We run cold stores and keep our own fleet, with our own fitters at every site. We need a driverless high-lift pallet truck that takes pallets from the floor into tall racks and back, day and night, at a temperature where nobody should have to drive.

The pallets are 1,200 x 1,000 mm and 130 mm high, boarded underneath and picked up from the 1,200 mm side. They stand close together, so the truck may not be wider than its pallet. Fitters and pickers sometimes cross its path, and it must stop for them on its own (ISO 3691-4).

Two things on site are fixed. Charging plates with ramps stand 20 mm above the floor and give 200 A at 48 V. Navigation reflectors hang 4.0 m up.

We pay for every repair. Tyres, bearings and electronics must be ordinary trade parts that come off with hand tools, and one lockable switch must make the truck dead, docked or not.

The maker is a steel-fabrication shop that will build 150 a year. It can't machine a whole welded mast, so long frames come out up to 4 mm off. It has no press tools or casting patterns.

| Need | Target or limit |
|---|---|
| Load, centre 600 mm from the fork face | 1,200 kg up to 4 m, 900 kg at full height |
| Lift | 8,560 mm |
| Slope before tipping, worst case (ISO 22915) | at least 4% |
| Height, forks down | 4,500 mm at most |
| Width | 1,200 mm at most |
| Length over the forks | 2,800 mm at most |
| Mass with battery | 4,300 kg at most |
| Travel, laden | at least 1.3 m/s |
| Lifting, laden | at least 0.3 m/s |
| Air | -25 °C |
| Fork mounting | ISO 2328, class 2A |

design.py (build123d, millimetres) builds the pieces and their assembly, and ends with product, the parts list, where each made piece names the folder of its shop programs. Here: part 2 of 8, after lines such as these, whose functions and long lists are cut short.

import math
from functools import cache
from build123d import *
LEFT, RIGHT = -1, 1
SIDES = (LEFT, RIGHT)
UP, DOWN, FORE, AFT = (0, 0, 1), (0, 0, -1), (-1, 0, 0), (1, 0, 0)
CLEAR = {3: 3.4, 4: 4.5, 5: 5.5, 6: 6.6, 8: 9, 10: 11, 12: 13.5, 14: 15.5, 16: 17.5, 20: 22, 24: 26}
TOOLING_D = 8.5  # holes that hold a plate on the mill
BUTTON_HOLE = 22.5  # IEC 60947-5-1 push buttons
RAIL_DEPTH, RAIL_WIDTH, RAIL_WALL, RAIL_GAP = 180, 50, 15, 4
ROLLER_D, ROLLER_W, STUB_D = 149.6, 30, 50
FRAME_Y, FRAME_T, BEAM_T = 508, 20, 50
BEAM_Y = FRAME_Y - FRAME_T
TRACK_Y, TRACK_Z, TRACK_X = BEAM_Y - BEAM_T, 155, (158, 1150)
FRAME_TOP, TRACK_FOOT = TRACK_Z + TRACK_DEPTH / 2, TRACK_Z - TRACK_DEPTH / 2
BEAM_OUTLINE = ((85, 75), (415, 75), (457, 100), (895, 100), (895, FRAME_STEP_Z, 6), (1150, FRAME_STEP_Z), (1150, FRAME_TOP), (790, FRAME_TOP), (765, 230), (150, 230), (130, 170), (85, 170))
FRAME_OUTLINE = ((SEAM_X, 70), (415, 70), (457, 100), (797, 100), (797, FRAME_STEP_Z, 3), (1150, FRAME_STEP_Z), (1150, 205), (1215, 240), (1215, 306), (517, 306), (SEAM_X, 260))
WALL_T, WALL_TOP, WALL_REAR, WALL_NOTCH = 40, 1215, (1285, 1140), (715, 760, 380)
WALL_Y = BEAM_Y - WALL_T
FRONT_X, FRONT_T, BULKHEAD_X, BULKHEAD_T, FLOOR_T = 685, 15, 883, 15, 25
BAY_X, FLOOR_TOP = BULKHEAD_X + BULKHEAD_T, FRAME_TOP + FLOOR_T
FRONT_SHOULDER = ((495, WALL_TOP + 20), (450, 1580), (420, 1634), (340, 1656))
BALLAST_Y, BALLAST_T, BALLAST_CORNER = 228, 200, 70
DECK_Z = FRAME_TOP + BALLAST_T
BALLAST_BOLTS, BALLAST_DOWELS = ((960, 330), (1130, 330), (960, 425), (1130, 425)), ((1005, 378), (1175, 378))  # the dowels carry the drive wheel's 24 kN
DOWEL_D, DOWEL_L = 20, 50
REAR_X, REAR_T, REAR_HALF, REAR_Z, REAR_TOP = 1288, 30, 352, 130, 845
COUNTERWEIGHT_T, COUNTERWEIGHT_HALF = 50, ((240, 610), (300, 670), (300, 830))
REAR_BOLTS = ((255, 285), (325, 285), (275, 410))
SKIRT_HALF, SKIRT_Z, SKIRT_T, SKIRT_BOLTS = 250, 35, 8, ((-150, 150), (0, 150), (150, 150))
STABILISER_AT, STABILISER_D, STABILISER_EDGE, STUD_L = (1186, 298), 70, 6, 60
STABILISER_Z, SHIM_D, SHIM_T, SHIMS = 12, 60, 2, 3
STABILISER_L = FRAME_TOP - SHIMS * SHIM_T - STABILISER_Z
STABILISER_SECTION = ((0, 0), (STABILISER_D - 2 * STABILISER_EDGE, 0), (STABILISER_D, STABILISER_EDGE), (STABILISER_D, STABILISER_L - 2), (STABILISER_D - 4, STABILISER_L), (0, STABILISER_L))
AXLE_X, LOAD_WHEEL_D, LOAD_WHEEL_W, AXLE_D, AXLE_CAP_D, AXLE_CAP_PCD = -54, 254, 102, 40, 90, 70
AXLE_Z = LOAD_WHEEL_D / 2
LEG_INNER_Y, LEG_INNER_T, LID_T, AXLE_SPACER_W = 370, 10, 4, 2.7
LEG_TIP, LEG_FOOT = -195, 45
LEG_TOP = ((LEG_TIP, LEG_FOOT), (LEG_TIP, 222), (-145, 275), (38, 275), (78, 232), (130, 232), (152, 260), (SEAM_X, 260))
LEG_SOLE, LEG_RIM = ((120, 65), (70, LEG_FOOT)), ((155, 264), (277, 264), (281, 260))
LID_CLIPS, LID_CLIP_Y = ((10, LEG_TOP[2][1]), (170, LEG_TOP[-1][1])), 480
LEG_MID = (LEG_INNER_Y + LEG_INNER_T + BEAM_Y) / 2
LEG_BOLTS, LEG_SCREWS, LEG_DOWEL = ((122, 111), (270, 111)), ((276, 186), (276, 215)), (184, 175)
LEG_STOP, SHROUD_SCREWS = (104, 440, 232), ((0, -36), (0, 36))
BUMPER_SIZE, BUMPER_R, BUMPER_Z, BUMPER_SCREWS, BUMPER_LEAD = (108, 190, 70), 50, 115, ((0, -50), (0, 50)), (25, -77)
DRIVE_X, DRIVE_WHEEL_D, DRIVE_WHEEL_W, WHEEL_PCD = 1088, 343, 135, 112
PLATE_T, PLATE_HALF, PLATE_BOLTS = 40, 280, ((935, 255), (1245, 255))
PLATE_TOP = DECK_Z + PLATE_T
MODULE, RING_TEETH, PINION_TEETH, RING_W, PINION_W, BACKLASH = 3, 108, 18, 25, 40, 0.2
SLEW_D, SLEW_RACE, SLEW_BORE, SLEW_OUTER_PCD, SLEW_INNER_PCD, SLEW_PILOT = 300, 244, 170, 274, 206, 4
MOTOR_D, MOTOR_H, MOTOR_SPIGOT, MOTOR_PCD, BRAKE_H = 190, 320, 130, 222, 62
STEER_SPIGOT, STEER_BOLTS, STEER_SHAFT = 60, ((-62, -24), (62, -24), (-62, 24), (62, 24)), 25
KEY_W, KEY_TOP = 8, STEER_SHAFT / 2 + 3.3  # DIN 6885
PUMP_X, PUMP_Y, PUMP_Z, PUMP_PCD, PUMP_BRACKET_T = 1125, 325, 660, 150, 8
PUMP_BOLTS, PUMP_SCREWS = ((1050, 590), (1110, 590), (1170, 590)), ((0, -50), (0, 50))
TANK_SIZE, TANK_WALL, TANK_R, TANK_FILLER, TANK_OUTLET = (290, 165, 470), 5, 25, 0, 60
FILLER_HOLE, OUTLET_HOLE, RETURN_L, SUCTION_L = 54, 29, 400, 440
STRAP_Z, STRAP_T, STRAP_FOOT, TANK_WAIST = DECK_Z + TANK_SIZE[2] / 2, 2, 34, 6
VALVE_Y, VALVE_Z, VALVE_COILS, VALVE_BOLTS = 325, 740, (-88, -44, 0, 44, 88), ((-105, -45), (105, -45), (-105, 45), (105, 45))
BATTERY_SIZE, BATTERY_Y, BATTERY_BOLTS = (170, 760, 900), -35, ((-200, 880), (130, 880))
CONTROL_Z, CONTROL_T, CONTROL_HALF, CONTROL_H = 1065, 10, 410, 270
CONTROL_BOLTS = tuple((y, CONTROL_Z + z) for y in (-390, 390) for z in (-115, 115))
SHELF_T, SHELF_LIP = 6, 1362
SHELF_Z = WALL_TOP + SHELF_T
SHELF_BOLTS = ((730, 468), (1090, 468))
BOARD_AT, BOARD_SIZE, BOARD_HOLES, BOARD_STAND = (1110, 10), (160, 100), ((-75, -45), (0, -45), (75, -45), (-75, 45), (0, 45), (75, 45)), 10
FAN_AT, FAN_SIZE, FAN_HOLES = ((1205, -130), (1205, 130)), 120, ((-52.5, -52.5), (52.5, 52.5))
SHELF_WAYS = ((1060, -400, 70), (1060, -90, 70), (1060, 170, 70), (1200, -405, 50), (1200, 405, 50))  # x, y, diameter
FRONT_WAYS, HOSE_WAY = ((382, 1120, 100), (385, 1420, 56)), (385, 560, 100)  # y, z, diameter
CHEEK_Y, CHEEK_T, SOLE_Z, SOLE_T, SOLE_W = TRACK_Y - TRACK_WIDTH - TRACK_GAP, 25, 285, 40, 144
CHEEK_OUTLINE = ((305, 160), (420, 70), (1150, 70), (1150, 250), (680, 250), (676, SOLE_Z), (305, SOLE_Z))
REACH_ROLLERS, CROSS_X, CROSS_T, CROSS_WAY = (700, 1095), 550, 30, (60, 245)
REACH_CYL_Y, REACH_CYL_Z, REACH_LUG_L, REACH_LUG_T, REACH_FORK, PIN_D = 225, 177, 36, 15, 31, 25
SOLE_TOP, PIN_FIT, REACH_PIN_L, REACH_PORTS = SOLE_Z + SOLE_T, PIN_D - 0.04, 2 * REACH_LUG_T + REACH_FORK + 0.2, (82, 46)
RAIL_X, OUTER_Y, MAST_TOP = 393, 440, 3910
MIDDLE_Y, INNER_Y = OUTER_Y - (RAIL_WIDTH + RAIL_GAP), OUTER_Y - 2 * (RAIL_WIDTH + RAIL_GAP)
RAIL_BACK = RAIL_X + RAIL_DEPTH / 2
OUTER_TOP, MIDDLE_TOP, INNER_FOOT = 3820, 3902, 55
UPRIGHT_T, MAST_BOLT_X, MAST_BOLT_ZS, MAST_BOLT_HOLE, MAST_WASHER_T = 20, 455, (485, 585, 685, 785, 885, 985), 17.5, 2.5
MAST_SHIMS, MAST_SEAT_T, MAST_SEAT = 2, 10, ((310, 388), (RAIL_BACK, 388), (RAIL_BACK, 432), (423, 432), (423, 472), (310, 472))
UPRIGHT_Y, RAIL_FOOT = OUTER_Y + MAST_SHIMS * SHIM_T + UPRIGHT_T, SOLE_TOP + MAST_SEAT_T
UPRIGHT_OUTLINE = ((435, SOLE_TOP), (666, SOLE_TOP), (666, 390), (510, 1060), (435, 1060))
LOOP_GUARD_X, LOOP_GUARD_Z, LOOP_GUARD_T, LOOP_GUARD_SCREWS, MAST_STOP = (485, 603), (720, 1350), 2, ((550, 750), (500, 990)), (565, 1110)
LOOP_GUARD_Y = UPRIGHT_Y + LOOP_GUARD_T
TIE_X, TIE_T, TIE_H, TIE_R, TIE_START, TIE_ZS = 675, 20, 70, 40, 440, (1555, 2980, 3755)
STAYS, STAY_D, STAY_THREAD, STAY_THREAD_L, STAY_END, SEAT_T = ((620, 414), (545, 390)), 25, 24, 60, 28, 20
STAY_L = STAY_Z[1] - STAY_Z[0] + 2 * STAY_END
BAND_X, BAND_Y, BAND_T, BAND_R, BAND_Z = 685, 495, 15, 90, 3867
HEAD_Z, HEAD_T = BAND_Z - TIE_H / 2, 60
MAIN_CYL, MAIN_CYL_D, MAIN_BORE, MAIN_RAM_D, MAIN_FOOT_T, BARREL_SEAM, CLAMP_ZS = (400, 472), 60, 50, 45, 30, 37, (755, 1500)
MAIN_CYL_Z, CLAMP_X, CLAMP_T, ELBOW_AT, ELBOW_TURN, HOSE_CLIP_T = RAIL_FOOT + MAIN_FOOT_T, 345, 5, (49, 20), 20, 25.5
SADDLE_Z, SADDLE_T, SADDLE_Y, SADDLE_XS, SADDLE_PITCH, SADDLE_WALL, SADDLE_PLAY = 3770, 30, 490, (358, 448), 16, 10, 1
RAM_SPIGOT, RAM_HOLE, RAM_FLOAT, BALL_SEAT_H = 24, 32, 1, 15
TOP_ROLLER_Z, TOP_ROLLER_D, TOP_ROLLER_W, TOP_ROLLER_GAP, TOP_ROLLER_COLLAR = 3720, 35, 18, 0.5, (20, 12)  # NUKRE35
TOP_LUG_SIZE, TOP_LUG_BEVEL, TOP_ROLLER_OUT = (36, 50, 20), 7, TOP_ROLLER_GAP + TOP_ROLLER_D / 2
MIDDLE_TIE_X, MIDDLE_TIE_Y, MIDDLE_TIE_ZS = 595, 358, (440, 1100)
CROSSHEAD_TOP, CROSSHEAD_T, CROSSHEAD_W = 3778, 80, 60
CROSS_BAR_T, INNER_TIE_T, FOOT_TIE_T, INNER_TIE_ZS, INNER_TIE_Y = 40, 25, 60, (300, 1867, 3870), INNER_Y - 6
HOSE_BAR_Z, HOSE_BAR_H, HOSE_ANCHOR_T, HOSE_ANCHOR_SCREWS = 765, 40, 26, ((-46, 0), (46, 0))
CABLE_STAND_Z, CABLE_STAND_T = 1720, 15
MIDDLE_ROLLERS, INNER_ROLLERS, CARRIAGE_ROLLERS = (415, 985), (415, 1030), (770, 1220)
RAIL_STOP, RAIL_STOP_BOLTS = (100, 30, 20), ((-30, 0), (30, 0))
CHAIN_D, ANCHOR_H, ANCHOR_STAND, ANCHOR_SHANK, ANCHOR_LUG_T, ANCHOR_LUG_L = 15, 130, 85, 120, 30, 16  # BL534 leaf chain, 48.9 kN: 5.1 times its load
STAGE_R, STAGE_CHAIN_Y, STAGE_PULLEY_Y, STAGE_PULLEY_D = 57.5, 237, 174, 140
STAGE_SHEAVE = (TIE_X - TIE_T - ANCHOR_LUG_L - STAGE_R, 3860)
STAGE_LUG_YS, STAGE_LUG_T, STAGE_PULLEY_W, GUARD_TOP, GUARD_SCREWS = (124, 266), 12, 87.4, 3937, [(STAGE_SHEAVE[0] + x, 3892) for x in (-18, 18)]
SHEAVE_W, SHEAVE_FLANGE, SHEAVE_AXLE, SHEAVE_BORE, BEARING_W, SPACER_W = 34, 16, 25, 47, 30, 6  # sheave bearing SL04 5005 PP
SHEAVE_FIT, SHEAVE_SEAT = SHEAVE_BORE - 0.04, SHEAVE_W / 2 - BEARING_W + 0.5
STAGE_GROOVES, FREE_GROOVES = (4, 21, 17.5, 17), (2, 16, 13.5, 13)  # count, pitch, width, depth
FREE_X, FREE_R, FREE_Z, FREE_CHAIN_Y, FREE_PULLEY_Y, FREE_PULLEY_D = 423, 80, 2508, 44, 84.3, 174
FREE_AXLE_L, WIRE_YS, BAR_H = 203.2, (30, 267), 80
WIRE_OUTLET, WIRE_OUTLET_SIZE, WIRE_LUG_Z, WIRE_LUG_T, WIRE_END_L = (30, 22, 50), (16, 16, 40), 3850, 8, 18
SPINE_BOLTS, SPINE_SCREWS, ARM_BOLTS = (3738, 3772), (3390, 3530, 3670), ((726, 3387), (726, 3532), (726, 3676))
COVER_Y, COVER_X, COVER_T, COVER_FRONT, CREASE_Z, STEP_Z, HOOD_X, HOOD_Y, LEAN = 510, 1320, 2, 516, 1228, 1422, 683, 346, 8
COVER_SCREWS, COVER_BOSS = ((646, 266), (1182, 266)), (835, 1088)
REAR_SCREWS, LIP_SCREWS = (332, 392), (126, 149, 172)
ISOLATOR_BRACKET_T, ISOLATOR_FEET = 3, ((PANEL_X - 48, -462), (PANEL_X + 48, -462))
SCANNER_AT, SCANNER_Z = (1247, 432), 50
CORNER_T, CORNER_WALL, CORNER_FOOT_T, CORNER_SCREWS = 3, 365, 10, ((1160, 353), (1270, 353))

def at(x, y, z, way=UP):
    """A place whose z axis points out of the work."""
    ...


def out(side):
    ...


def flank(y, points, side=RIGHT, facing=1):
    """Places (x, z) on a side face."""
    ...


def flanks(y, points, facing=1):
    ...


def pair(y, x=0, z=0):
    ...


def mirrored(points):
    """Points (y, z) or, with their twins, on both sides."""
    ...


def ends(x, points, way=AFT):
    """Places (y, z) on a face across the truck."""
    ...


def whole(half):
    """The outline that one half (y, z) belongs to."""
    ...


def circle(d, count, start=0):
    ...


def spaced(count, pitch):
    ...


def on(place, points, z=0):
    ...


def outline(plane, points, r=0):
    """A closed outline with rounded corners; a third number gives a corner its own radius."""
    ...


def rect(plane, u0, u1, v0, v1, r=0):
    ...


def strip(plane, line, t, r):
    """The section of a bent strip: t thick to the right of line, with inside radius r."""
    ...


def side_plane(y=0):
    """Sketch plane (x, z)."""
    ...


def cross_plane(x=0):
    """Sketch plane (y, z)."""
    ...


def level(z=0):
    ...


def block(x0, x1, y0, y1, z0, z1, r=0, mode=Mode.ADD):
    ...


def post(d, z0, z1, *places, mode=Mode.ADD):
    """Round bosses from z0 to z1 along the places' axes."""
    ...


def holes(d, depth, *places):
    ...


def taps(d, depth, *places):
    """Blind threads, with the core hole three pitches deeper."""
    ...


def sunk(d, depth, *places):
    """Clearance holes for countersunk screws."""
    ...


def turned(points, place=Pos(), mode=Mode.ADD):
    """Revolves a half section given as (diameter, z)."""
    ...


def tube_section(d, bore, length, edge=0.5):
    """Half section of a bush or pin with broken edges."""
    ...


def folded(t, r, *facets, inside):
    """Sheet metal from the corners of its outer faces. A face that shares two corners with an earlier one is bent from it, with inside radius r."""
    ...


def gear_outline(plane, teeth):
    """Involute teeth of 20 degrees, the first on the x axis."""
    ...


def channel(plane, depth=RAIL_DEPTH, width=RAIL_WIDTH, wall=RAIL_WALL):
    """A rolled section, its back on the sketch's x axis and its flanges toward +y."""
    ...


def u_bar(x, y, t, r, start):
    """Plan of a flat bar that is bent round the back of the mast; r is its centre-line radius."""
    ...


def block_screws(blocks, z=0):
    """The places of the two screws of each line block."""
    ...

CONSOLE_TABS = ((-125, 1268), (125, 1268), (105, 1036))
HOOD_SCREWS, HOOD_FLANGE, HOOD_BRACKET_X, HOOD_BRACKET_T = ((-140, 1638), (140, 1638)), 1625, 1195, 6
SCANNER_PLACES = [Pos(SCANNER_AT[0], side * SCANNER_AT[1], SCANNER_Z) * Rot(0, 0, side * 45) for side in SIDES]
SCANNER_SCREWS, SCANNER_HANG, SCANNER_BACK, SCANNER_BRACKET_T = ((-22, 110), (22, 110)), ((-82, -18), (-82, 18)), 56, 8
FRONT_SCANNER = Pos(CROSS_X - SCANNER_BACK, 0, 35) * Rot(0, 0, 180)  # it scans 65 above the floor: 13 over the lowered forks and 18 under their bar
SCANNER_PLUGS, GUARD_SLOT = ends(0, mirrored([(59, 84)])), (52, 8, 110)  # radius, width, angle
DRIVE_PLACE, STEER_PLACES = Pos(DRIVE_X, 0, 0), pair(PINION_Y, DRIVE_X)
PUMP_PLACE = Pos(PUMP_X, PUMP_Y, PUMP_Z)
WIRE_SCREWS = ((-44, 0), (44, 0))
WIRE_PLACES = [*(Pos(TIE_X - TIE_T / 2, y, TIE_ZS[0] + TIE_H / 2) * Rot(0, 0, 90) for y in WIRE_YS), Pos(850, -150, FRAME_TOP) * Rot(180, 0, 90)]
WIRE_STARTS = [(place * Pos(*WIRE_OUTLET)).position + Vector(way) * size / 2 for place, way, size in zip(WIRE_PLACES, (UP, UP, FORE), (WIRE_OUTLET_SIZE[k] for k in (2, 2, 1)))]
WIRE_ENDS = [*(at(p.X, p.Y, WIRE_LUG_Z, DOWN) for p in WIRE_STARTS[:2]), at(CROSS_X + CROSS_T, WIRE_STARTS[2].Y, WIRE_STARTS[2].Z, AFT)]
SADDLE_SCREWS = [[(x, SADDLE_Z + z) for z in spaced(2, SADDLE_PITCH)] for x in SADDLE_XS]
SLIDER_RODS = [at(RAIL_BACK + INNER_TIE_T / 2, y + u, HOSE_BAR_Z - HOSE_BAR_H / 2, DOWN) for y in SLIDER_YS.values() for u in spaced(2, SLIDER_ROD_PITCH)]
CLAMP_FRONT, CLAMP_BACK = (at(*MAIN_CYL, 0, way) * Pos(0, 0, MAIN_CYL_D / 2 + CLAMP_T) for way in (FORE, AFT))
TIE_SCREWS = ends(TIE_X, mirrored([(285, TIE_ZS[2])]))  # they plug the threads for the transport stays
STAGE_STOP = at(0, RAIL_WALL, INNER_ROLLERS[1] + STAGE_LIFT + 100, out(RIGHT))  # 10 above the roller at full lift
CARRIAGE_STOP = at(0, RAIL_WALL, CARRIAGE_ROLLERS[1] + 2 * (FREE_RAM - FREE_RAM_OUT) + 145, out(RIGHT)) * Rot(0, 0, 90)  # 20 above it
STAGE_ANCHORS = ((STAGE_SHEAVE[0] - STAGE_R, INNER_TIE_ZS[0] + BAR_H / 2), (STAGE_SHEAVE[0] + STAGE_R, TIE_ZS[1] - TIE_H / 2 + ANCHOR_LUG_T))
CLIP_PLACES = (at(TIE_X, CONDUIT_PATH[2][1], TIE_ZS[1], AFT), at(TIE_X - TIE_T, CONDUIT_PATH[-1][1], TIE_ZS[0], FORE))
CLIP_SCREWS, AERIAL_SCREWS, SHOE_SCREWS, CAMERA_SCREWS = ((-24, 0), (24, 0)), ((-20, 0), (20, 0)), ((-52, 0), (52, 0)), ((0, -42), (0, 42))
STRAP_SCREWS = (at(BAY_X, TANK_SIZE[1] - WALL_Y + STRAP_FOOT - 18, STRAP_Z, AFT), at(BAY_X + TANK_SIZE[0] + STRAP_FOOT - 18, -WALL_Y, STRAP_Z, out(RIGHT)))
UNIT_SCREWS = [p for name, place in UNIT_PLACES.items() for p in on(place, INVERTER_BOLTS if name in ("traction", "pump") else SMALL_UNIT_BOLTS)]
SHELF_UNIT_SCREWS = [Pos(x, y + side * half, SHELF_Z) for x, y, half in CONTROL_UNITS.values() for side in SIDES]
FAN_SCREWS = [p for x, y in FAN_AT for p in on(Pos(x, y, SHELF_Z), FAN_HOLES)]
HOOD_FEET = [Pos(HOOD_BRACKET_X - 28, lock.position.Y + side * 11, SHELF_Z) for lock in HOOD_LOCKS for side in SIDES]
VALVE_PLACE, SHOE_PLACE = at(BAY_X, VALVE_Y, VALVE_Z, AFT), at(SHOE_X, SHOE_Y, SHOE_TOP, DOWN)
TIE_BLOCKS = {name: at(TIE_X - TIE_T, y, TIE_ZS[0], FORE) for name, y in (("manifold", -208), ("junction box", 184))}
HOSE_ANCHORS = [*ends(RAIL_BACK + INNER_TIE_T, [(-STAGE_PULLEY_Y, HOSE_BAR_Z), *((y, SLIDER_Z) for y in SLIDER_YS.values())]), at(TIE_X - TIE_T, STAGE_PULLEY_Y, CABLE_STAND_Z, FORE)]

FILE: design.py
def make_floor():
    with BuildPart() as part:
        block(FRONT_X, BAY_X, -WALL_Y, WALL_Y, FRAME_TOP, FLOOR_TOP)
        holes(6, FLOOR_T, *on(WIRE_PLACES[2], WIRE_SCREWS))
    return part.part


def make_side_wall(side):
    x0, x1, top = WALL_NOTCH
    with BuildPart() as part:
        extrude(outline(side_plane(side * BEAM_Y), ((FRONT_X, FRAME_TOP), (x0, FRAME_TOP), (x0, top, 10), (x1, top, 10), (x1, FRAME_TOP), (WALL_REAR[0], FRAME_TOP), (WALL_REAR[1], WALL_TOP), (FRONT_X, WALL_TOP))), WALL_T, dir=out(-side))
        holes(CLEAR[16], WALL_T, *flank(BEAM_Y, BALLAST_BOLTS, side))
        holes(DOWEL_D, WALL_T, *flank(BEAM_Y, BALLAST_DOWELS, side))
        taps(8, 16, *flank(BEAM_Y, [COVER_BOSS], side))
        taps(8, 20, *(Pos(x, side * y, WALL_TOP) for x, y in SHELF_BOLTS))
        if side == RIGHT:
            taps(12, 26, *flank(WALL_Y, PUMP_BOLTS, side, -1))
        else:
            taps(8, 18, STRAP_SCREWS[1])
            taps(8, 20, *on(Pos(), ISOLATOR_FEET, WALL_TOP))
    return part.part


def make_front_wall():
    with BuildPart() as part:
        extrude(outline(cross_plane(FRONT_X), whole(((WALL_Y, FLOOR_TOP), (WALL_Y, WALL_TOP + 8), *FRONT_SHOULDER))), FRONT_T, dir=AFT)
        for y, z, d in FRONT_WAYS:
            holes(d, FRONT_T, at(FRONT_X, y, z, FORE))
        holes(6, FRONT_T, *ends(FRONT_X, HOOD_SCREWS, FORE))
    return part.part


def make_bulkhead():
    with BuildPart() as part:
        block(BULKHEAD_X, BAY_X, -WALL_Y, WALL_Y, FLOOR_TOP, WALL_TOP)
        holes(8, BULKHEAD_T, *ends(BAY_X, CONTROL_BOLTS), *on(VALVE_PLACE, VALVE_BOLTS), STRAP_SCREWS[0])
        holes(CLEAR[12], BULKHEAD_T, *ends(BAY_X, BATTERY_BOLTS))
        holes(HOSE_WAY[2], BULKHEAD_T, at(BAY_X, *HOSE_WAY[:2], AFT))
    return part.part


def make_ballast_block(side):
    plan = ((BAY_X, BALLAST_Y), (REAR_X, BALLAST_Y), (REAR_X, WALL_Y - BALLAST_CORNER), (REAR_X - BALLAST_CORNER, WALL_Y), (BAY_X, WALL_Y))
    with BuildPart() as part:
        extrude(outline(level(FRAME_TOP), [(x, side * y) for x, y in plan]), BALLAST_T, dir=UP)
        taps(16, 36, *(Pos(x, side * y, DECK_Z) for x, y in PLATE_BOLTS), *flank(WALL_Y, BALLAST_BOLTS, side))
        holes(DOWEL_D, DOWEL_L / 2 + 7, *flank(WALL_Y, BALLAST_DOWELS, side))
        taps(12, 25, *ends(REAR_X, [(side * y, z) for y, z in REAR_BOLTS]))
        taps(20, STUD_L / 2 + 4, at(STABILISER_AT[0], side * STABILISER_AT[1], FRAME_TOP, DOWN))
        taps(6, 16, *(p * Rot(180, 0, 0) for p in on(SCANNER_PLACES[side == RIGHT], SCANNER_HANG, FRAME_TOP - SCANNER_Z)))
    return part.part


def make_stabiliser():
    """Clears the floor by 10 with the drive tyre loaded, and lands after 1.8 degrees of roll, before a raised load can carry the truck over.
    A shim comes out for every 2 mm that the tyre wears, which keeps 7 clear; the tyre is renewed at 8 mm."""
    with BuildPart() as part:
        turned(STABILISER_SECTION)
        taps(20, STUD_L / 2 + 4, Pos(0, 0, STABILISER_L))
        holes(12, STABILISER_D, *flank(STABILISER_D / 2, [(0, STABILISER_L / 2)]))  # for a tommy bar
    return part.part


def make_rear_plate():
    face = REAR_X + REAR_T
    with BuildPart() as part:
        block(REAR_X, face, -REAR_HALF, REAR_HALF, REAR_Z, REAR_TOP)
        sunk(12, REAR_T, *ends(face, mirrored(REAR_BOLTS)))
        sunk(8, REAR_T, *ends(face, SKIRT_BOLTS))
        taps(8, 16, *ends(face, mirrored([REAR_SCREWS])))
        taps(12, 25, Pos(REAR_X + REAR_T / 2, 0, REAR_TOP))  # for a lifting eye
    return part.part


def make_counterweight():
    """Welded inside the rear plate, as far behind the load wheels as the cover allows"""
    with BuildPart() as part:
        extrude(outline(cross_plane(REAR_X), whole(COUNTERWEIGHT_HALF), 10), COUNTERWEIGHT_T, dir=FORE)
    return part.part


def make_skirt():
    with BuildPart() as part:
        extrude(outline(cross_plane(REAR_X), [(y, z, 25 * (z == SKIRT_Z)) for y, z in whole(((SKIRT_HALF, SKIRT_Z), (SKIRT_HALF, REAR_Z - 2), (175, REAR_Z - 2), (175, 170)))]), SKIRT_T, dir=FORE)
        holes(8, SKIRT_T, *ends(REAR_X, SKIRT_BOLTS))
    return part.part


def make_scanner_bracket():
    t, top = SCANNER_BRACKET_T, FRAME_TOP - SCANNER_Z
    back, (r, width, angle) = -SCANNER_BACK, GUARD_SLOT
    with BuildPart() as part:
        extrude(strip(side_plane(), ((-96, top - t), (back - t, top - t), (back - t, -t), (70, -t))[::-1], t, 12), 70, both=True)
        extrude(outline(level(-t), ((-96, -36), (-38, -36), (-22, -68, 20), (68, -68, 60), (68, 68, 60), (-22, 68, 20), (-38, 36), (-96, 36))), top + t, dir=UP, mode=Mode.INTERSECT)
        holes(CLEAR[6], t, *ends(back, SCANNER_SCREWS), *on(Pos(), SCANNER_HANG, top))
        with BuildSketch():
            SlotArc(Edge.make_circle(r, start_angle=-angle / 2, end_angle=angle / 2), width)
        extrude(amount=-t, mode=Mode.SUBTRACT)
    return part.part


# ---------------------------------------------------------------- legs

def make_leg_plate(side):
    axle = flank(FRAME_Y, [(AXLE_X, AXLE_Z)], side)[0]
    with BuildPart() as part:
        extrude(outline(side_plane(side * FRAME_Y), (*LEG_TOP[:-2], *LEG_RIM, LEG_TOP[-1], FRAME_OUTLINE[0], *LEG_SOLE)), FRAME_T, dir=out(-side))
        holes(AXLE_D + 0.3, FRAME_T, axle)
        taps(5, 12, *on(axle, circle(AXLE_CAP_PCD, 4, 45)))
        sunk(16, FRAME_T, *flank(FRAME_Y, LEG_BOLTS, side))
        sunk(8, FRAME_T, *flank(FRAME_Y, LEG_SCREWS, side))
        holes(DOWEL_D, FRAME_T, *flank(FRAME_Y, [LEG_DOWEL], side))
    return part.part


def make_leg_inner_plate():
    """Its rear edge closes the mouth of the reach track, 5 mm beyond the front roller at full reach."""
    with BuildPart() as part:
        extrude(outline(side_plane(), (*LEG_TOP[:5], (LEG_SOLE[0][0], LEG_STOP[2]), *LEG_SOLE)), LEG_INNER_T / 2, both=True)
        holes(AXLE_D + 0.3, LEG_INNER_T, *flank(LEG_INNER_T / 2, [(AXLE_X, AXLE_Z)]))
    return part.part


def make_leg_web():
    with BuildPart() as part:
        block(BEAM_OUTLINE[0][0] - 10, BEAM_OUTLINE[0][0], LEG_MID - BEAM_Y, BEAM_Y - LEG_MID, 70, 170)
    return part.part


def make_leg_lid():
    """Both legs take the same lid, so it has holes for the cable clips along both edges."""
    stop, nose = Pos(LEG_STOP[0], 0, LEG_STOP[2]), at(LEG_TIP, 0, BUMPER_Z, FORE)
    with BuildPart() as part:
        extrude(strip(side_plane(), LEG_TOP, LID_T, LID_T), BEAM_Y - LEG_MID, both=True)
        holes(BUTTON_HOLE, LID_T, stop)
        holes(4, LID_T, *on(stop, SHROUD_SCREWS), *on(nose, BUMPER_SCREWS))
        holes(12, LID_T, *on(nose, [BUMPER_LEAD]))
        holes(CLEAR[4], LID_T, *(p for x, z in LID_CLIPS for p in pair(LID_CLIP_Y - LEG_MID, x, z)))
    return part.part


def make_load_axle():
    length = FRAME_Y - LEG_INNER_Y
    with BuildPart() as part:
        turned(tube_section(AXLE_D - 0.02, 0, length, 1))  # BEARING 6208
        taps(8, 18, Pos(0, 0, length))
    return part.part


def make_ring(d, bore, length, edge=0.3):
    """A turned spacer or bush."""
    with BuildPart() as part:
        turned(tube_section(d, bore, length, edge))
    return part.part


def make_axle_spacer():
    return make_ring(50, AXLE_D + 0.2, AXLE_SPACER_W)


def make_bearing_spacer():
    return make_ring(50, AXLE_D + 0.2, LOAD_WHEEL_W - 2 * 18)


def make_hub_cap():
    with BuildPart() as part:
        post(AXLE_CAP_D, 0, 4)
        holes(CLEAR[5], 4, *on(Pos(), circle(AXLE_CAP_PCD, 4, 45), 4))
        holes(CLEAR[8], 4, Pos(0, 0, 4))
    return part.part


# ---------------------------------------------------------------- drive and steering

def make_drive_plate():
    """The slewing bearing's recess and the seats of the motors are bored in one set-up."""
    with BuildPart() as part:
        block(BAY_X + 4, REAR_X - 4, -PLATE_HALF, PLATE_HALF, DECK_Z, PLATE_TOP, 15)
        holes(MOTOR_SPIGOT, PLATE_T, Pos(DRIVE_X, 0, PLATE_TOP))
        holes(SLEW_D, SLEW_PILOT, at(DRIVE_X, 0, DECK_Z, DOWN))
        holes(CLEAR[16], PLATE_T, *(Pos(x, side * y, PLATE_TOP) for x, y in PLATE_BOLTS for side in SIDES))
        holes(CLEAR[10], PLATE_T, *on(DRIVE_PLACE, circle(SLEW_OUTER_PCD, 8, 22.5), PLATE_TOP))
        taps(10, 22, *on(DRIVE_PLACE, circle(MOTOR_PCD, 4, 45), PLATE_TOP))
        holes(TOOLING_D, PLATE_T, *on(DRIVE_PLACE, circle(400, 4, 45), PLATE_TOP))
        for place in STEER_PLACES:
            holes(STEER_SPIGOT, PLATE_T, place * Pos(0, 0, PLATE_TOP))
            taps(8, 18, *on(place, STEER_BOLTS, PLATE_TOP))
    return part.part


def make_ring_gear():
    """Its teeth and the pinions' are induction-hardened."""
    with BuildPart() as part:
        extrude(gear_outline(Plane.XY, RING_TEETH), RING_W, dir=UP)
        holes(SLEW_BORE, RING_W, Pos(0, 0, RING_W))
        holes(CLEAR[10], RING_W, *on(Pos(), circle(SLEW_INNER_PCD, 8, 22.5), RING_W))
        holes(TOOLING_D, RING_W, *on(Pos(), circle(270, 4), RING_W))
    return part.part


def make_pinion():
    with BuildPart() as part:
        extrude(gear_outline(Plane.XY, PINION_TEETH), PINION_W, dir=UP)
        holes(STEER_SHAFT, PINION_W, Pos(0, 0, PINION_W))
        block(0, KEY_TOP, -KEY_W / 2, KEY_W / 2, 0, PINION_W, mode=Mode.SUBTRACT)
    return part.part


def make_end_cap():
    with BuildPart() as part:
        post(34, 0, 4)
        holes(CLEAR[8], 4, Pos(0, 0, 4))
    return part.part


# ---------------------------------------------------------------- hydraulic unit and electrics

def make_pump_bracket():
    t = PUMP_BRACKET_T
    with BuildPart() as part:
        extrude(strip(cross_plane(PUMP_X), ((PUMP_Y - 105, PUMP_Z), (WALL_Y, PUMP_Z), (WALL_Y, 555)), t, 12), 105, both=True)
        holes(120, t, PUMP_PLACE)
        holes(CLEAR[10], t, *on(PUMP_PLACE, circle(PUMP_PCD, 4, 45)))
        holes(CLEAR[12], t, *flank(WALL_Y, PUMP_BOLTS))
    return part.part


def tank_body(inset=0):
    with BuildPart() as part:
        x, y, z = (size / 2 - inset for size in TANK_SIZE)
        band = 20.2 + 0.41 * inset
        stations = ((-z, 0), (-band - TANK_WAIST, 0), (-band, TANK_WAIST), (band, TANK_WAIST), (band + TANK_WAIST, 0), (z, 0))
        loft([rect(level(height), waist - x, x - waist, waist - y, y - waist, TANK_R - inset - waist) for height, waist in stations], ruled=True)
        rims = part.edges().group_by(Axis.Z)
        fillet(rims[0] + rims[-1], 18 - inset)
    return part.part


def make_tank():
    """Holds 17.5 litres; the rams draw 13.5 of them at full height. Both its openings lie above the oil."""
    with BuildPart() as part:
        add(tank_body())
        add(tank_body(TANK_WALL), mode=Mode.SUBTRACT)
        holes(FILLER_HOLE, TANK_WALL, Pos(TANK_FILLER, 0, TANK_SIZE[2] / 2))
        holes(OUTLET_HOLE, TANK_WALL, Pos(TANK_OUTLET, 0, TANK_SIZE[2] / 2))
    return part.part


def make_tank_strap():
    x, y, t = BAY_X + TANK_SIZE[0] - TANK_WAIST, TANK_SIZE[1] - WALL_Y - TANK_WAIST, STRAP_T
    with BuildPart() as part:
        extrude(strip(level(STRAP_Z), ((x + STRAP_FOOT, -WALL_Y), (x, -WALL_Y), (x, y), (BAY_X, y), (BAY_X, y + STRAP_FOOT)), t, 3), 20, both=True)
        holes(CLEAR[8], t, *(p * Pos(0, 0, t) for p in STRAP_SCREWS))
    return part.part


def make_control_plate():
    with BuildPart() as part:
        extrude(rect(cross_plane(BAY_X), -CONTROL_HALF, CONTROL_HALF, CONTROL_Z - CONTROL_H / 2, CONTROL_Z + CONTROL_H / 2, 8), CONTROL_T, dir=AFT)
        holes(CLEAR[8], CONTROL_T, *ends(BAY_X + CONTROL_T, CONTROL_BOLTS))
        holes(6, CONTROL_T, *UNIT_SCREWS)
    return part.part


def make_control_shelf():
    front, rear, lip = FRONT_X + FRONT_T + 2, COVER_X - COVER_T, 200
    plan = ((BULKHEAD_X + 3, WALL_Y - 8), (front, WALL_Y - 8), (front, BEAM_Y), (1120, BEAM_Y), (1296, 388), (1296, lip), (rear, lip))
    with BuildPart() as part:
        add(folded(SHELF_T, SHELF_T, [(x, side * y, WALL_TOP) for side in SIDES for x, y in plan[::side]], [(rear, y, z) for y, z in whole(((lip, WALL_TOP), (lip, SHELF_LIP)))], inside=(900, 0, 1300)))
        for x, y, d in SHELF_WAYS:
            holes(d, SHELF_T, Pos(x, y, SHELF_Z))
        holes(FAN_SIZE - 6, SHELF_T, *on(Pos(), FAN_AT, SHELF_Z))
        holes(CLEAR[8], SHELF_T, *(Pos(x, side * y, SHELF_Z) for x, y in SHELF_BOLTS for side in SIDES), *on(Pos(), ISOLATOR_FEET, SHELF_Z))
        holes(6, SHELF_T, *SHELF_UNIT_SCREWS, *HOOD_FEET, *(Pos(x, side * y, SHELF_Z) for x, y in CORNER_SCREWS for side in SIDES))
        holes(4, SHELF_T, *FAN_SCREWS, *ends(rear, mirrored([(y, SHELF_LIP - 19) for y in LIP_SCREWS])))
        holes(16, SHELF_T, *ends(rear, CONSOLE_TABS[:2]))
        holes(3, SHELF_T, *on(Pos(*BOARD_AT, SHELF_Z), BOARD_HOLES))
    return part.part


def make_output_board():
    with BuildPart() as part:
        block(-BOARD_SIZE[0] / 2, BOARD_SIZE[0] / 2, -BOARD_SIZE[1] / 2, BOARD_SIZE[1] / 2, 0, 1.6)
        holes(3.2, 1.6, *on(Pos(), BOARD_HOLES, 1.6))
    return part.part


# ---------------------------------------------------------------- reach carriage

def make_reach_cheek():
    with BuildPart() as part:
        extrude(outline(side_plane(), CHEEK_OUTLINE), CHEEK_T / 2, both=True)
        holes(STUB_D, CHEEK_T, *flank(CHEEK_T / 2, [(x, TRACK_Z) for x in REACH_ROLLERS]))
    return part.part


def make_reach_cross_member():
    with BuildPart() as part:
        block(CROSS_X, CROSS_X + CROSS_T, CHEEK_T - CHEEK_Y, CHEEK_Y - CHEEK_T, 90, SOLE_Z - 10)
        holes(CLEAR[6], CROSS_T, *(FRONT_SCANNER * p for p in ends(-SCANNER_BACK, SCANNER_SCREWS)))
        holes(22, CROSS_T, *ends(CROSS_X + CROSS_T, [CROSS_WAY]))
        taps(6, 12, WIRE_ENDS[2])
    return part.part


def make_reach_floor():
    with BuildPart() as part:
        block(CROSS_X, 870, CHEEK_T - CHEEK_Y, CHEEK_Y - CHEEK_T, 70, 90)
        block(660, 820, -200, 200, 70, 90, 40, Mode.SUBTRACT)
    return part.part


def make_reach_lug():
    with BuildPart() as part:
        extrude(outline(side_plane(), ((-REACH_LUG_L, -40), (26, -28, 15), (26, 28, 15), (-REACH_LUG_L, 40))), REACH_LUG_T / 2, both=True)
        holes(PIN_D + 0.2, REACH_LUG_T, *flank(REACH_LUG_T / 2, [(0, 0)]))
    return part.part


def make_reach_pin():
    """A hardened pivot pin with a head, and a thread for its end cap."""
    d, length = PIN_FIT, REACH_PIN_L
    with BuildPart() as part:
        turned(((0, 6), (33, 6), (34, 5.5), (34, 0), (d, 0), (d, 1 - length), (d - 2, -length), (0, -length)))
        taps(8, 16, at(0, 0, -length, DOWN))
    return part.part


def make_sole():
    with BuildPart() as part:
        block(RAIL_X - RAIL_DEPTH / 2, 676, -SOLE_W / 2, SOLE_W / 2, SOLE_Z, SOLE_TOP, 5)
    return part.part


def make_mast_seat():
    """Carries the rail and the cylinder's foot, and lifts them clear of the upright's fillet"""
    with BuildPart() as part:
        extrude(outline(level(), MAST_SEAT, 4), MAST_SEAT_T / 2, both=True)
    return part.part


def make_upright():
    with BuildPart() as part:
        extrude(outline(side_plane(), UPRIGHT_OUTLINE), UPRIGHT_T / 2, both=True)
        holes(MAST_BOLT_HOLE, UPRIGHT_T, *flank(UPRIGHT_T / 2, [(MAST_BOLT_X, z) for z in MAST_BOLT_ZS]))
        holes(8, UPRIGHT_T, *flank(UPRIGHT_T / 2, LOOP_GUARD_SCREWS))
    return part.part


def make_mast_shim():
    """The mast goes in with 4 mm to spare a side. Shims, also cut from 0.5 and 1 mm, fill what the welding leaves before the bolts are drawn up"""
    length = RAIL_BACK - UPRIGHT_OUTLINE[0][0]
    with BuildPart() as part:
        with BuildSketch(side_plane()):
            add(rect(Plane.XY, RAIL_BACK - length, RAIL_BACK, MAST_BOLT_ZS[0] - 35, MAST_BOLT_ZS[-1] + 35, 3))
            with Locations(*((MAST_BOLT_X - length / 2, z) for z in MAST_BOLT_ZS)):
                SlotCenterToCenter(length, MAST_BOLT_HOLE, mode=Mode.SUBTRACT)
        extrude(amount=SHIM_T / 2, both=True)
    return part.part


def make_loop_guard():
    """Keeps the hanging hoses and cables off the rising ties. Its stop buttons come out of the covers before the soles run over those on the legs."""
    (front, back), y, t = LOOP_GUARD_X, LOOP_GUARD_Y, LOOP_GUARD_T
    with BuildPart() as part:
        extrude(strip(level(LOOP_GUARD_Z[0]), ((front, y), (back, y), (back, -y), (front, -y)), t, t), LOOP_GUARD_Z[1] - LOOP_GUARD_Z[0], dir=UP)
        holes(CLEAR[8], t, *flanks(y, LOOP_GUARD_SCREWS))
        holes(BUTTON_HOLE, t, *flanks(y, [MAST_STOP]))
    return part.part


# ---------------------------------------------------------------- mast

def make_outer_rail(side):
    with BuildPart() as part:
        extrude(channel(level(RAIL_FOOT)), OUTER_TOP - RAIL_FOOT, dir=UP)
        holes(14, RAIL_WALL, *flank(0, [(side * (RAIL_X - MAST_BOLT_X), z) for z in MAST_BOLT_ZS], LEFT))
        holes(8, RAIL_WALL, *flank(0, [(side * (RAIL_X - CLAMP_X), z) for z in CLAMP_ZS], LEFT))
        holes(6, RAIL_WALL, *flank(0, [(side * (RAIL_X - x), z) for x, z in SADDLE_SCREWS[0]], LEFT))
    return part.part


def make_stage_rail(foot, top, rollers, stop):
    with BuildPart() as part:
        extrude(channel(level(foot)), top - foot, dir=UP)
        holes(STUB_D, RAIL_WALL, *flank(0, [(0, z) for z in rollers], LEFT))
        holes(10, RAIL_WALL, *on(stop, RAIL_STOP_BOLTS))
    return part.part


def make_middle_rail():
    return make_stage_rail(RAIL_FOOT, MIDDLE_TOP, MIDDLE_ROLLERS, STAGE_STOP)


def make_inner_rail():
    return make_stage_rail(INNER_FOOT, MAST_TOP, INNER_ROLLERS, CARRIAGE_STOP)


def make_rail_stop():
    """Bolted into the top of a rail, in the way of the upper roller, so that neither the carriage nor the inner stage can be pushed out"""
    length, width, t = RAIL_STOP
    with BuildPart() as part:
        block(-length / 2, length / 2, -width / 2, width / 2, 0, t)
        holes(CLEAR[10], t, *on(Pos(), RAIL_STOP_BOLTS, t))
    return part.part


def make_guide_lug():
    """Holds a roller against the middle rail's flange, so that the rams guide nothing. It is bevelled for the weld where it lies flush with the outer rail"""
    (length, width, t), (collar, deep), stud = TOP_LUG_SIZE, TOP_ROLLER_COLLAR, Pos(TOP_ROLLER_OUT, 0, 0)
    with BuildPart() as part:
        extrude(outline(side_plane(), ((0, -t), (0, -TOP_LUG_BEVEL), (TOP_LUG_BEVEL, 0), (length, 0, 3), (length, -t, 3))), width / 2, both=True)
        holes(collar, deep + 1, stud)
        holes(CLEAR[16], t, stud)
        with Locations(stud * Pos(0, 0, -deep - 1)):  # the drill's cone
            Cone(CLEAR[16] / 2, collar / 2, 0.3 * (collar - CLEAR[16]), align=(Align.CENTER, Align.CENTER, Align.MAX), mode=Mode.SUBTRACT)
    return part.part


def make_outer_tie(number):
    here = Pos(0, 0, -TIE_ZS[number])
    with BuildPart() as part:
        extrude(u_bar(TIE_X, OUTER_Y + TIE_T, TIE_T, TIE_R, TIE_START), TIE_H, dir=UP)
        if number == 0:
            taps(6, 14, *(here * p for place in WIRE_PLACES[:2] for p in on(place, WIRE_SCREWS)))
            holes(6, TIE_T, *(here * p for p in block_screws(TIE_BLOCKS)))
        if number < 2:
            holes(6, TIE_T, *(here * p for p in on(CLIP_PLACES[1 - number], CLIP_SCREWS)))
        else:
            holes(12, TIE_T, *(here * p for p in ends(TIE_X, [(0, z) for z in SPINE_BOLTS])))
            holes(10, TIE_T, *(here * p for p in TIE_SCREWS))
            holes(6, TIE_T, *(here * p for p in flanks(OUTER_Y + TIE_T, SADDLE_SCREWS[1])))
    return part.part


def make_tie_gusset():
    z = TIE_ZS[0] + TIE_H / 2
    with BuildPart() as part:
        extrude(outline(side_plane(), ((450, z), (565, z), (565, z + 60), (525, z + 98, 30), (508, z + 155), (450, z + 155))), 5, both=True)
    return part.part


def make_knee_gusset():
    z = TIE_ZS[0] - TIE_H / 2
    with BuildPart() as part:
        extrude(outline(side_plane(), ((450, z), (554, z), (501, z - 100, 30), (501, z - 155), (450, z - 155))), 5, both=True)
    return part.part


def make_cable_stand():
    """Stands on the low tie; its clamp keeps the pull of the mast's cables off their plugs"""
    foot = TIE_ZS[0] + TIE_H / 2 - CABLE_STAND_Z
    with BuildPart() as part:
        extrude(outline(cross_plane(), whole(((22, foot), (22, -52), (54, -20), (54, 20)))), CABLE_STAND_T, dir=AFT)
        holes(6, CABLE_STAND_T, *ends(0, HOSE_ANCHOR_SCREWS, FORE))
    return part.part


def make_lifting_eye():
    with BuildPart() as part:
        extrude(outline(side_plane(), ((-32, 0), (-32, -92, 28), (32, -92, 28), (32, 0))), 7.5, both=True)
        holes(34, 15, *flank(7.5, [(0, -58)]))
    return part.part


def make_stay_seat():
    x = TIE_X - TIE_T
    with BuildPart() as part:
        extrude(outline(level(), ((RAIL_BACK + 6, 366), (x, 366), (x, OUTER_Y, TIE_R - TIE_T / 2), (RAIL_BACK + 6, OUTER_Y))), SEAT_T / 2, both=True)
        holes(CLEAR[STAY_THREAD], SEAT_T, *on(Pos(), STAYS, SEAT_T / 2))
    return part.part


def make_stay():
    """A tie rod through both its seats; the nuts take up what the welding leaves, and draw it taut."""
    with BuildPart() as part:
        post(STAY_THREAD, 0, STAY_L)
        post(STAY_D, STAY_THREAD_L, STAY_L - STAY_THREAD_L)
    return part.part


def make_anchor_lug():
    with BuildPart() as part:
        extrude(outline(level(), ((-ANCHOR_LUG_L, -22), (22, -22, 10), (22, 22, 10), (-ANCHOR_LUG_L, 22))), ANCHOR_LUG_T, dir=DOWN)
        holes(CLEAR[16], ANCHOR_LUG_T, Pos())
    return part.part


def make_cylinder_foot():
    half = MAIN_CYL[1] - OUTER_Y
    with BuildPart() as part:
        block(-30, 30, -half, half, RAIL_FOOT, MAIN_CYL_Z)
        holes(25, MAIN_FOOT_T, Pos(0, 0, MAIN_CYL_Z))
        holes(8, 30, at(30, 0, MAIN_CYL_Z - MAIN_FOOT_T / 2, AFT))
    return part.part


def make_cylinder_clamp():
    """A stud in its front presses the barrel into its hook."""
    x, y, r, t = *MAIN_CYL, MAIN_CYL_D / 2, CLAMP_T
    with BuildPart() as part:
        extrude(strip(level(), ((x + r, y - 6), (x + r, y + r), (x - r, y + r), (x - r, OUTER_Y), (CLAMP_X - 15, OUTER_Y)), t, t), 15, both=True)
        holes(CLEAR[8], t, *flank(OUTER_Y + t, [(CLAMP_X, 0)]))
        holes(6, t, CLAMP_FRONT)
        holes(4, t, CLAMP_BACK)
    return part.part


def make_barrel_saddle():
    """Bridges the barrel's head from the rail to the top tie, with play, so that the gland can follow its ram."""
    x, y, r, half = *MAIN_CYL, MAIN_CYL_D / 2 + SADDLE_PLAY, SADDLE_T / 2
    front, back = SADDLE_XS[0] - 9, SADDLE_XS[1] + 9
    with BuildPart() as part:
        block(front, x, OUTER_Y, SADDLE_Y, -half, half)
        block(x, back, OUTER_Y + TIE_T, SADDLE_Y, -half, half)
        post(2 * (r + SADDLE_WALL), -half, half, Pos(x, y))
        post(2 * r, -half, half, Pos(x, y), mode=Mode.SUBTRACT)
        block(x - r, x + r, y - 2 * r, y, -half, half, mode=Mode.SUBTRACT)
        holes(CLEAR[6], SADDLE_Y - OUTER_Y, *flank(SADDLE_Y, [(u, z - SADDLE_Z) for ear in SADDLE_SCREWS for u, z in ear]))
    return part.part

def make_middle_tie():
    with BuildPart() as part:
        extrude(u_bar(MIDDLE_TIE_X, MIDDLE_TIE_Y, TIE_T, TIE_R, RAIL_BACK), TIE_H, dir=UP)
    return part.part


def make_crosshead():
    """Carries the 19 kN of each stage sheave to the middle rails"""
    front, back = (STAGE_SHEAVE[0] + side * CROSSHEAD_W / 2 for side in SIDES)
    inner, outer = MIDDLE_TIE_Y - TIE_T, MIDDLE_TIE_Y + 4
    half = ((back, outer, 40), (RAIL_BACK, outer, 0), (RAIL_BACK, inner, 0), (front - 29, inner, 20), (front, inner - 38, 20))
    with BuildPart() as part:
        extrude(outline(level(CROSSHEAD_TOP), [(x, side * y, r) for side in SIDES for x, y, r in half[::-side]]), CROSSHEAD_T, dir=DOWN)
    return part.part


def make_top_band():
    with BuildPart() as part:
        extrude(u_bar(BAND_X, BAND_Y, BAND_T, BAND_R, TIE_START), TIE_H, dir=UP)
    return part.part


def make_wire_lug():
    """Holds the end of a height sensor's wire plumb over its outlet, 12 clear of the ties"""
    length = BAND_X - BAND_T - WIRE_STARTS[0].X
    with BuildPart() as part:
        extrude(outline(level(), ((length, -12), (length, 12), (-12, 12, 8), (-12, -12, 8))), WIRE_LUG_T, dir=DOWN)
        holes(6, WIRE_LUG_T, Pos())
    return part.part


def make_ram_head():
    """Lies on the ram's ball seat; the spigot has 4 mm of room all round, for what the welding leaves."""
    inside = BAND_Y - BAND_T
    with BuildPart() as part:
        extrude(outline(level(), ((362, MIDDLE_Y), (RAIL_BACK, MIDDLE_Y), (RAIL_BACK, inside), (TIE_START - 6, inside, 3), (TIE_START - 6, BAND_Y), (362, BAND_Y, 15))), HEAD_T / 2, both=True)
        holes(RAM_HOLE, HEAD_T, Pos(*MAIN_CYL, HEAD_T / 2))
    return part.part


def make_sheave_lug():
    x, z = STAGE_SHEAVE
    with BuildPart() as part:
        extrude(outline(side_plane(), ((BAND_X - BAND_T, HEAD_Z), (BAND_X - BAND_T, MIDDLE_TOP), (x - 34, MIDDLE_TOP, 10), (x - 34, z - 34, 25), (x - 20, CROSSHEAD_TOP), (x + 20, CROSSHEAD_TOP))), STAGE_LUG_T / 2, both=True)
        holes(SHEAVE_AXLE + 0.3, STAGE_LUG_T, *flank(STAGE_LUG_T / 2, [STAGE_SHEAVE]))
        holes(6, STAGE_LUG_T, *flank(STAGE_LUG_T / 2, GUARD_SCREWS))
    return part.part


def make_stage_guard():
    with BuildPart() as part:
        extrude(strip(cross_plane(), ((-3, GUARD_SCREWS[0][1] - 12), (-3, GUARD_TOP), (STAGE_LUG_YS[1] - STAGE_LUG_YS[0] + STAGE_LUG_T, GUARD_TOP)), 3, 3), 28, both=True)
        holes(CLEAR[6], 3, *flank(0, [(x - STAGE_SHEAVE[0], z) for x, z in GUARD_SCREWS]))
    return part.part


def make_sheave(pitch_r):
    """Leaf-chain sheave with an induction-hardened tread, whose flanges leave no more than half a chain's height to the guard; an SL04 5005 PP bearing is pressed in against the shoulder."""
    tread, w, seat, bore = 2 * pitch_r - CHAIN_D, SHEAVE_W / 2, SHEAVE_SEAT, SHEAVE_FIT
    rim = tread + 2 * SHEAVE_FLANGE
    with BuildPart() as part:
        turned(((42, -w), (rim - 1, -w), (rim, 0.5 - w), (rim, 5 - w), (tread, 5 - w), (tread, w - 5), (rim, w - 5), (rim, w - 0.5), (rim - 1, w), (bore + 1, w), (bore, w - 0.5), (bore, seat), (42, seat)))
    return part.part


def make_stage_sheave():
    return make_sheave(STAGE_R)


def make_free_sheave():
    return make_sheave(FREE_R)


def make_hose_pulley(d, width, grooves):
    bore, (count, pitch, wide, deep) = SHEAVE_AXLE + 0.3, grooves
    with BuildPart() as part:
        turned([(a, z - width / 2) for a, z in tube_section(d, bore, width)])
        for z in spaced(count, pitch):
            turned(((d - 2 * deep, z - wide / 2), (d + 2, z - wide / 2), (d + 2, z + wide / 2), (d - 2 * deep, z + wide / 2)), mode=Mode.SUBTRACT)
    return part.part


def make_stage_pulley():
    return make_hose_pulley(STAGE_PULLEY_D, STAGE_PULLEY_W, STAGE_GROOVES)


def make_free_pulley():
    return make_hose_pulley(FREE_PULLEY_D, SHEAVE_W, FREE_GROOVES)


def make_sheave_spacer():
    return make_ring(32, SHEAVE_AXLE + 0.2, SPACER_W)


def make_sheave_axle(length):
    with BuildPart() as part:
        turned([(d, z - length / 2) for d, z in tube_section(SHEAVE_AXLE - 0.02, 0, length, 1)])
        taps(8, 16, Pos(0, 0, length / 2), at(0, 0, -length / 2, DOWN))
    return part.part


def make_stage_axle():
    return make_sheave_axle(STAGE_LUG_YS[1] - STAGE_LUG_YS[0] + STAGE_LUG_T)


def make_free_axle():
    return make_sheave_axle(FREE_AXLE_L)


def make_cross_bar(half, anchors=False):
    """A length of 40 x 80 flat bar across the carriage, with or without holes for the free-lift chains' anchors."""
    with BuildPart() as part:
        Box(CROSS_BAR_T, 2 * half, BAR_H)
        if anchors:
            holes(CLEAR[16], BAR_H, *pair(FREE_CHAIN_Y, 0, BAR_H / 2))
    return part.part


def make_foot_tie():
    with BuildPart() as part:
        block(RAIL_BACK, RAIL_BACK + FOOT_TIE_T, -INNER_TIE_Y, INNER_TIE_Y, -BAR_H / 2, BAR_H / 2)
        holes(CLEAR[16], BAR_H, *pair(STAGE_CHAIN_Y, STAGE_ANCHORS[0][0], BAR_H / 2))
    return part.part


def make_hose_bar():
    with BuildPart() as part:
        block(RAIL_BACK, RAIL_BACK + INNER_TIE_T, -INNER_TIE_Y, INNER_TIE_Y, HOSE_BAR_Z - HOSE_BAR_H / 2, HOSE_BAR_Z + HOSE_BAR_H / 2)
        holes(6, INNER_TIE_T, *on(HOSE_ANCHORS[0], HOSE_ANCHOR_SCREWS))
        taps(10, 20, *SLIDER_RODS)
    return part.part
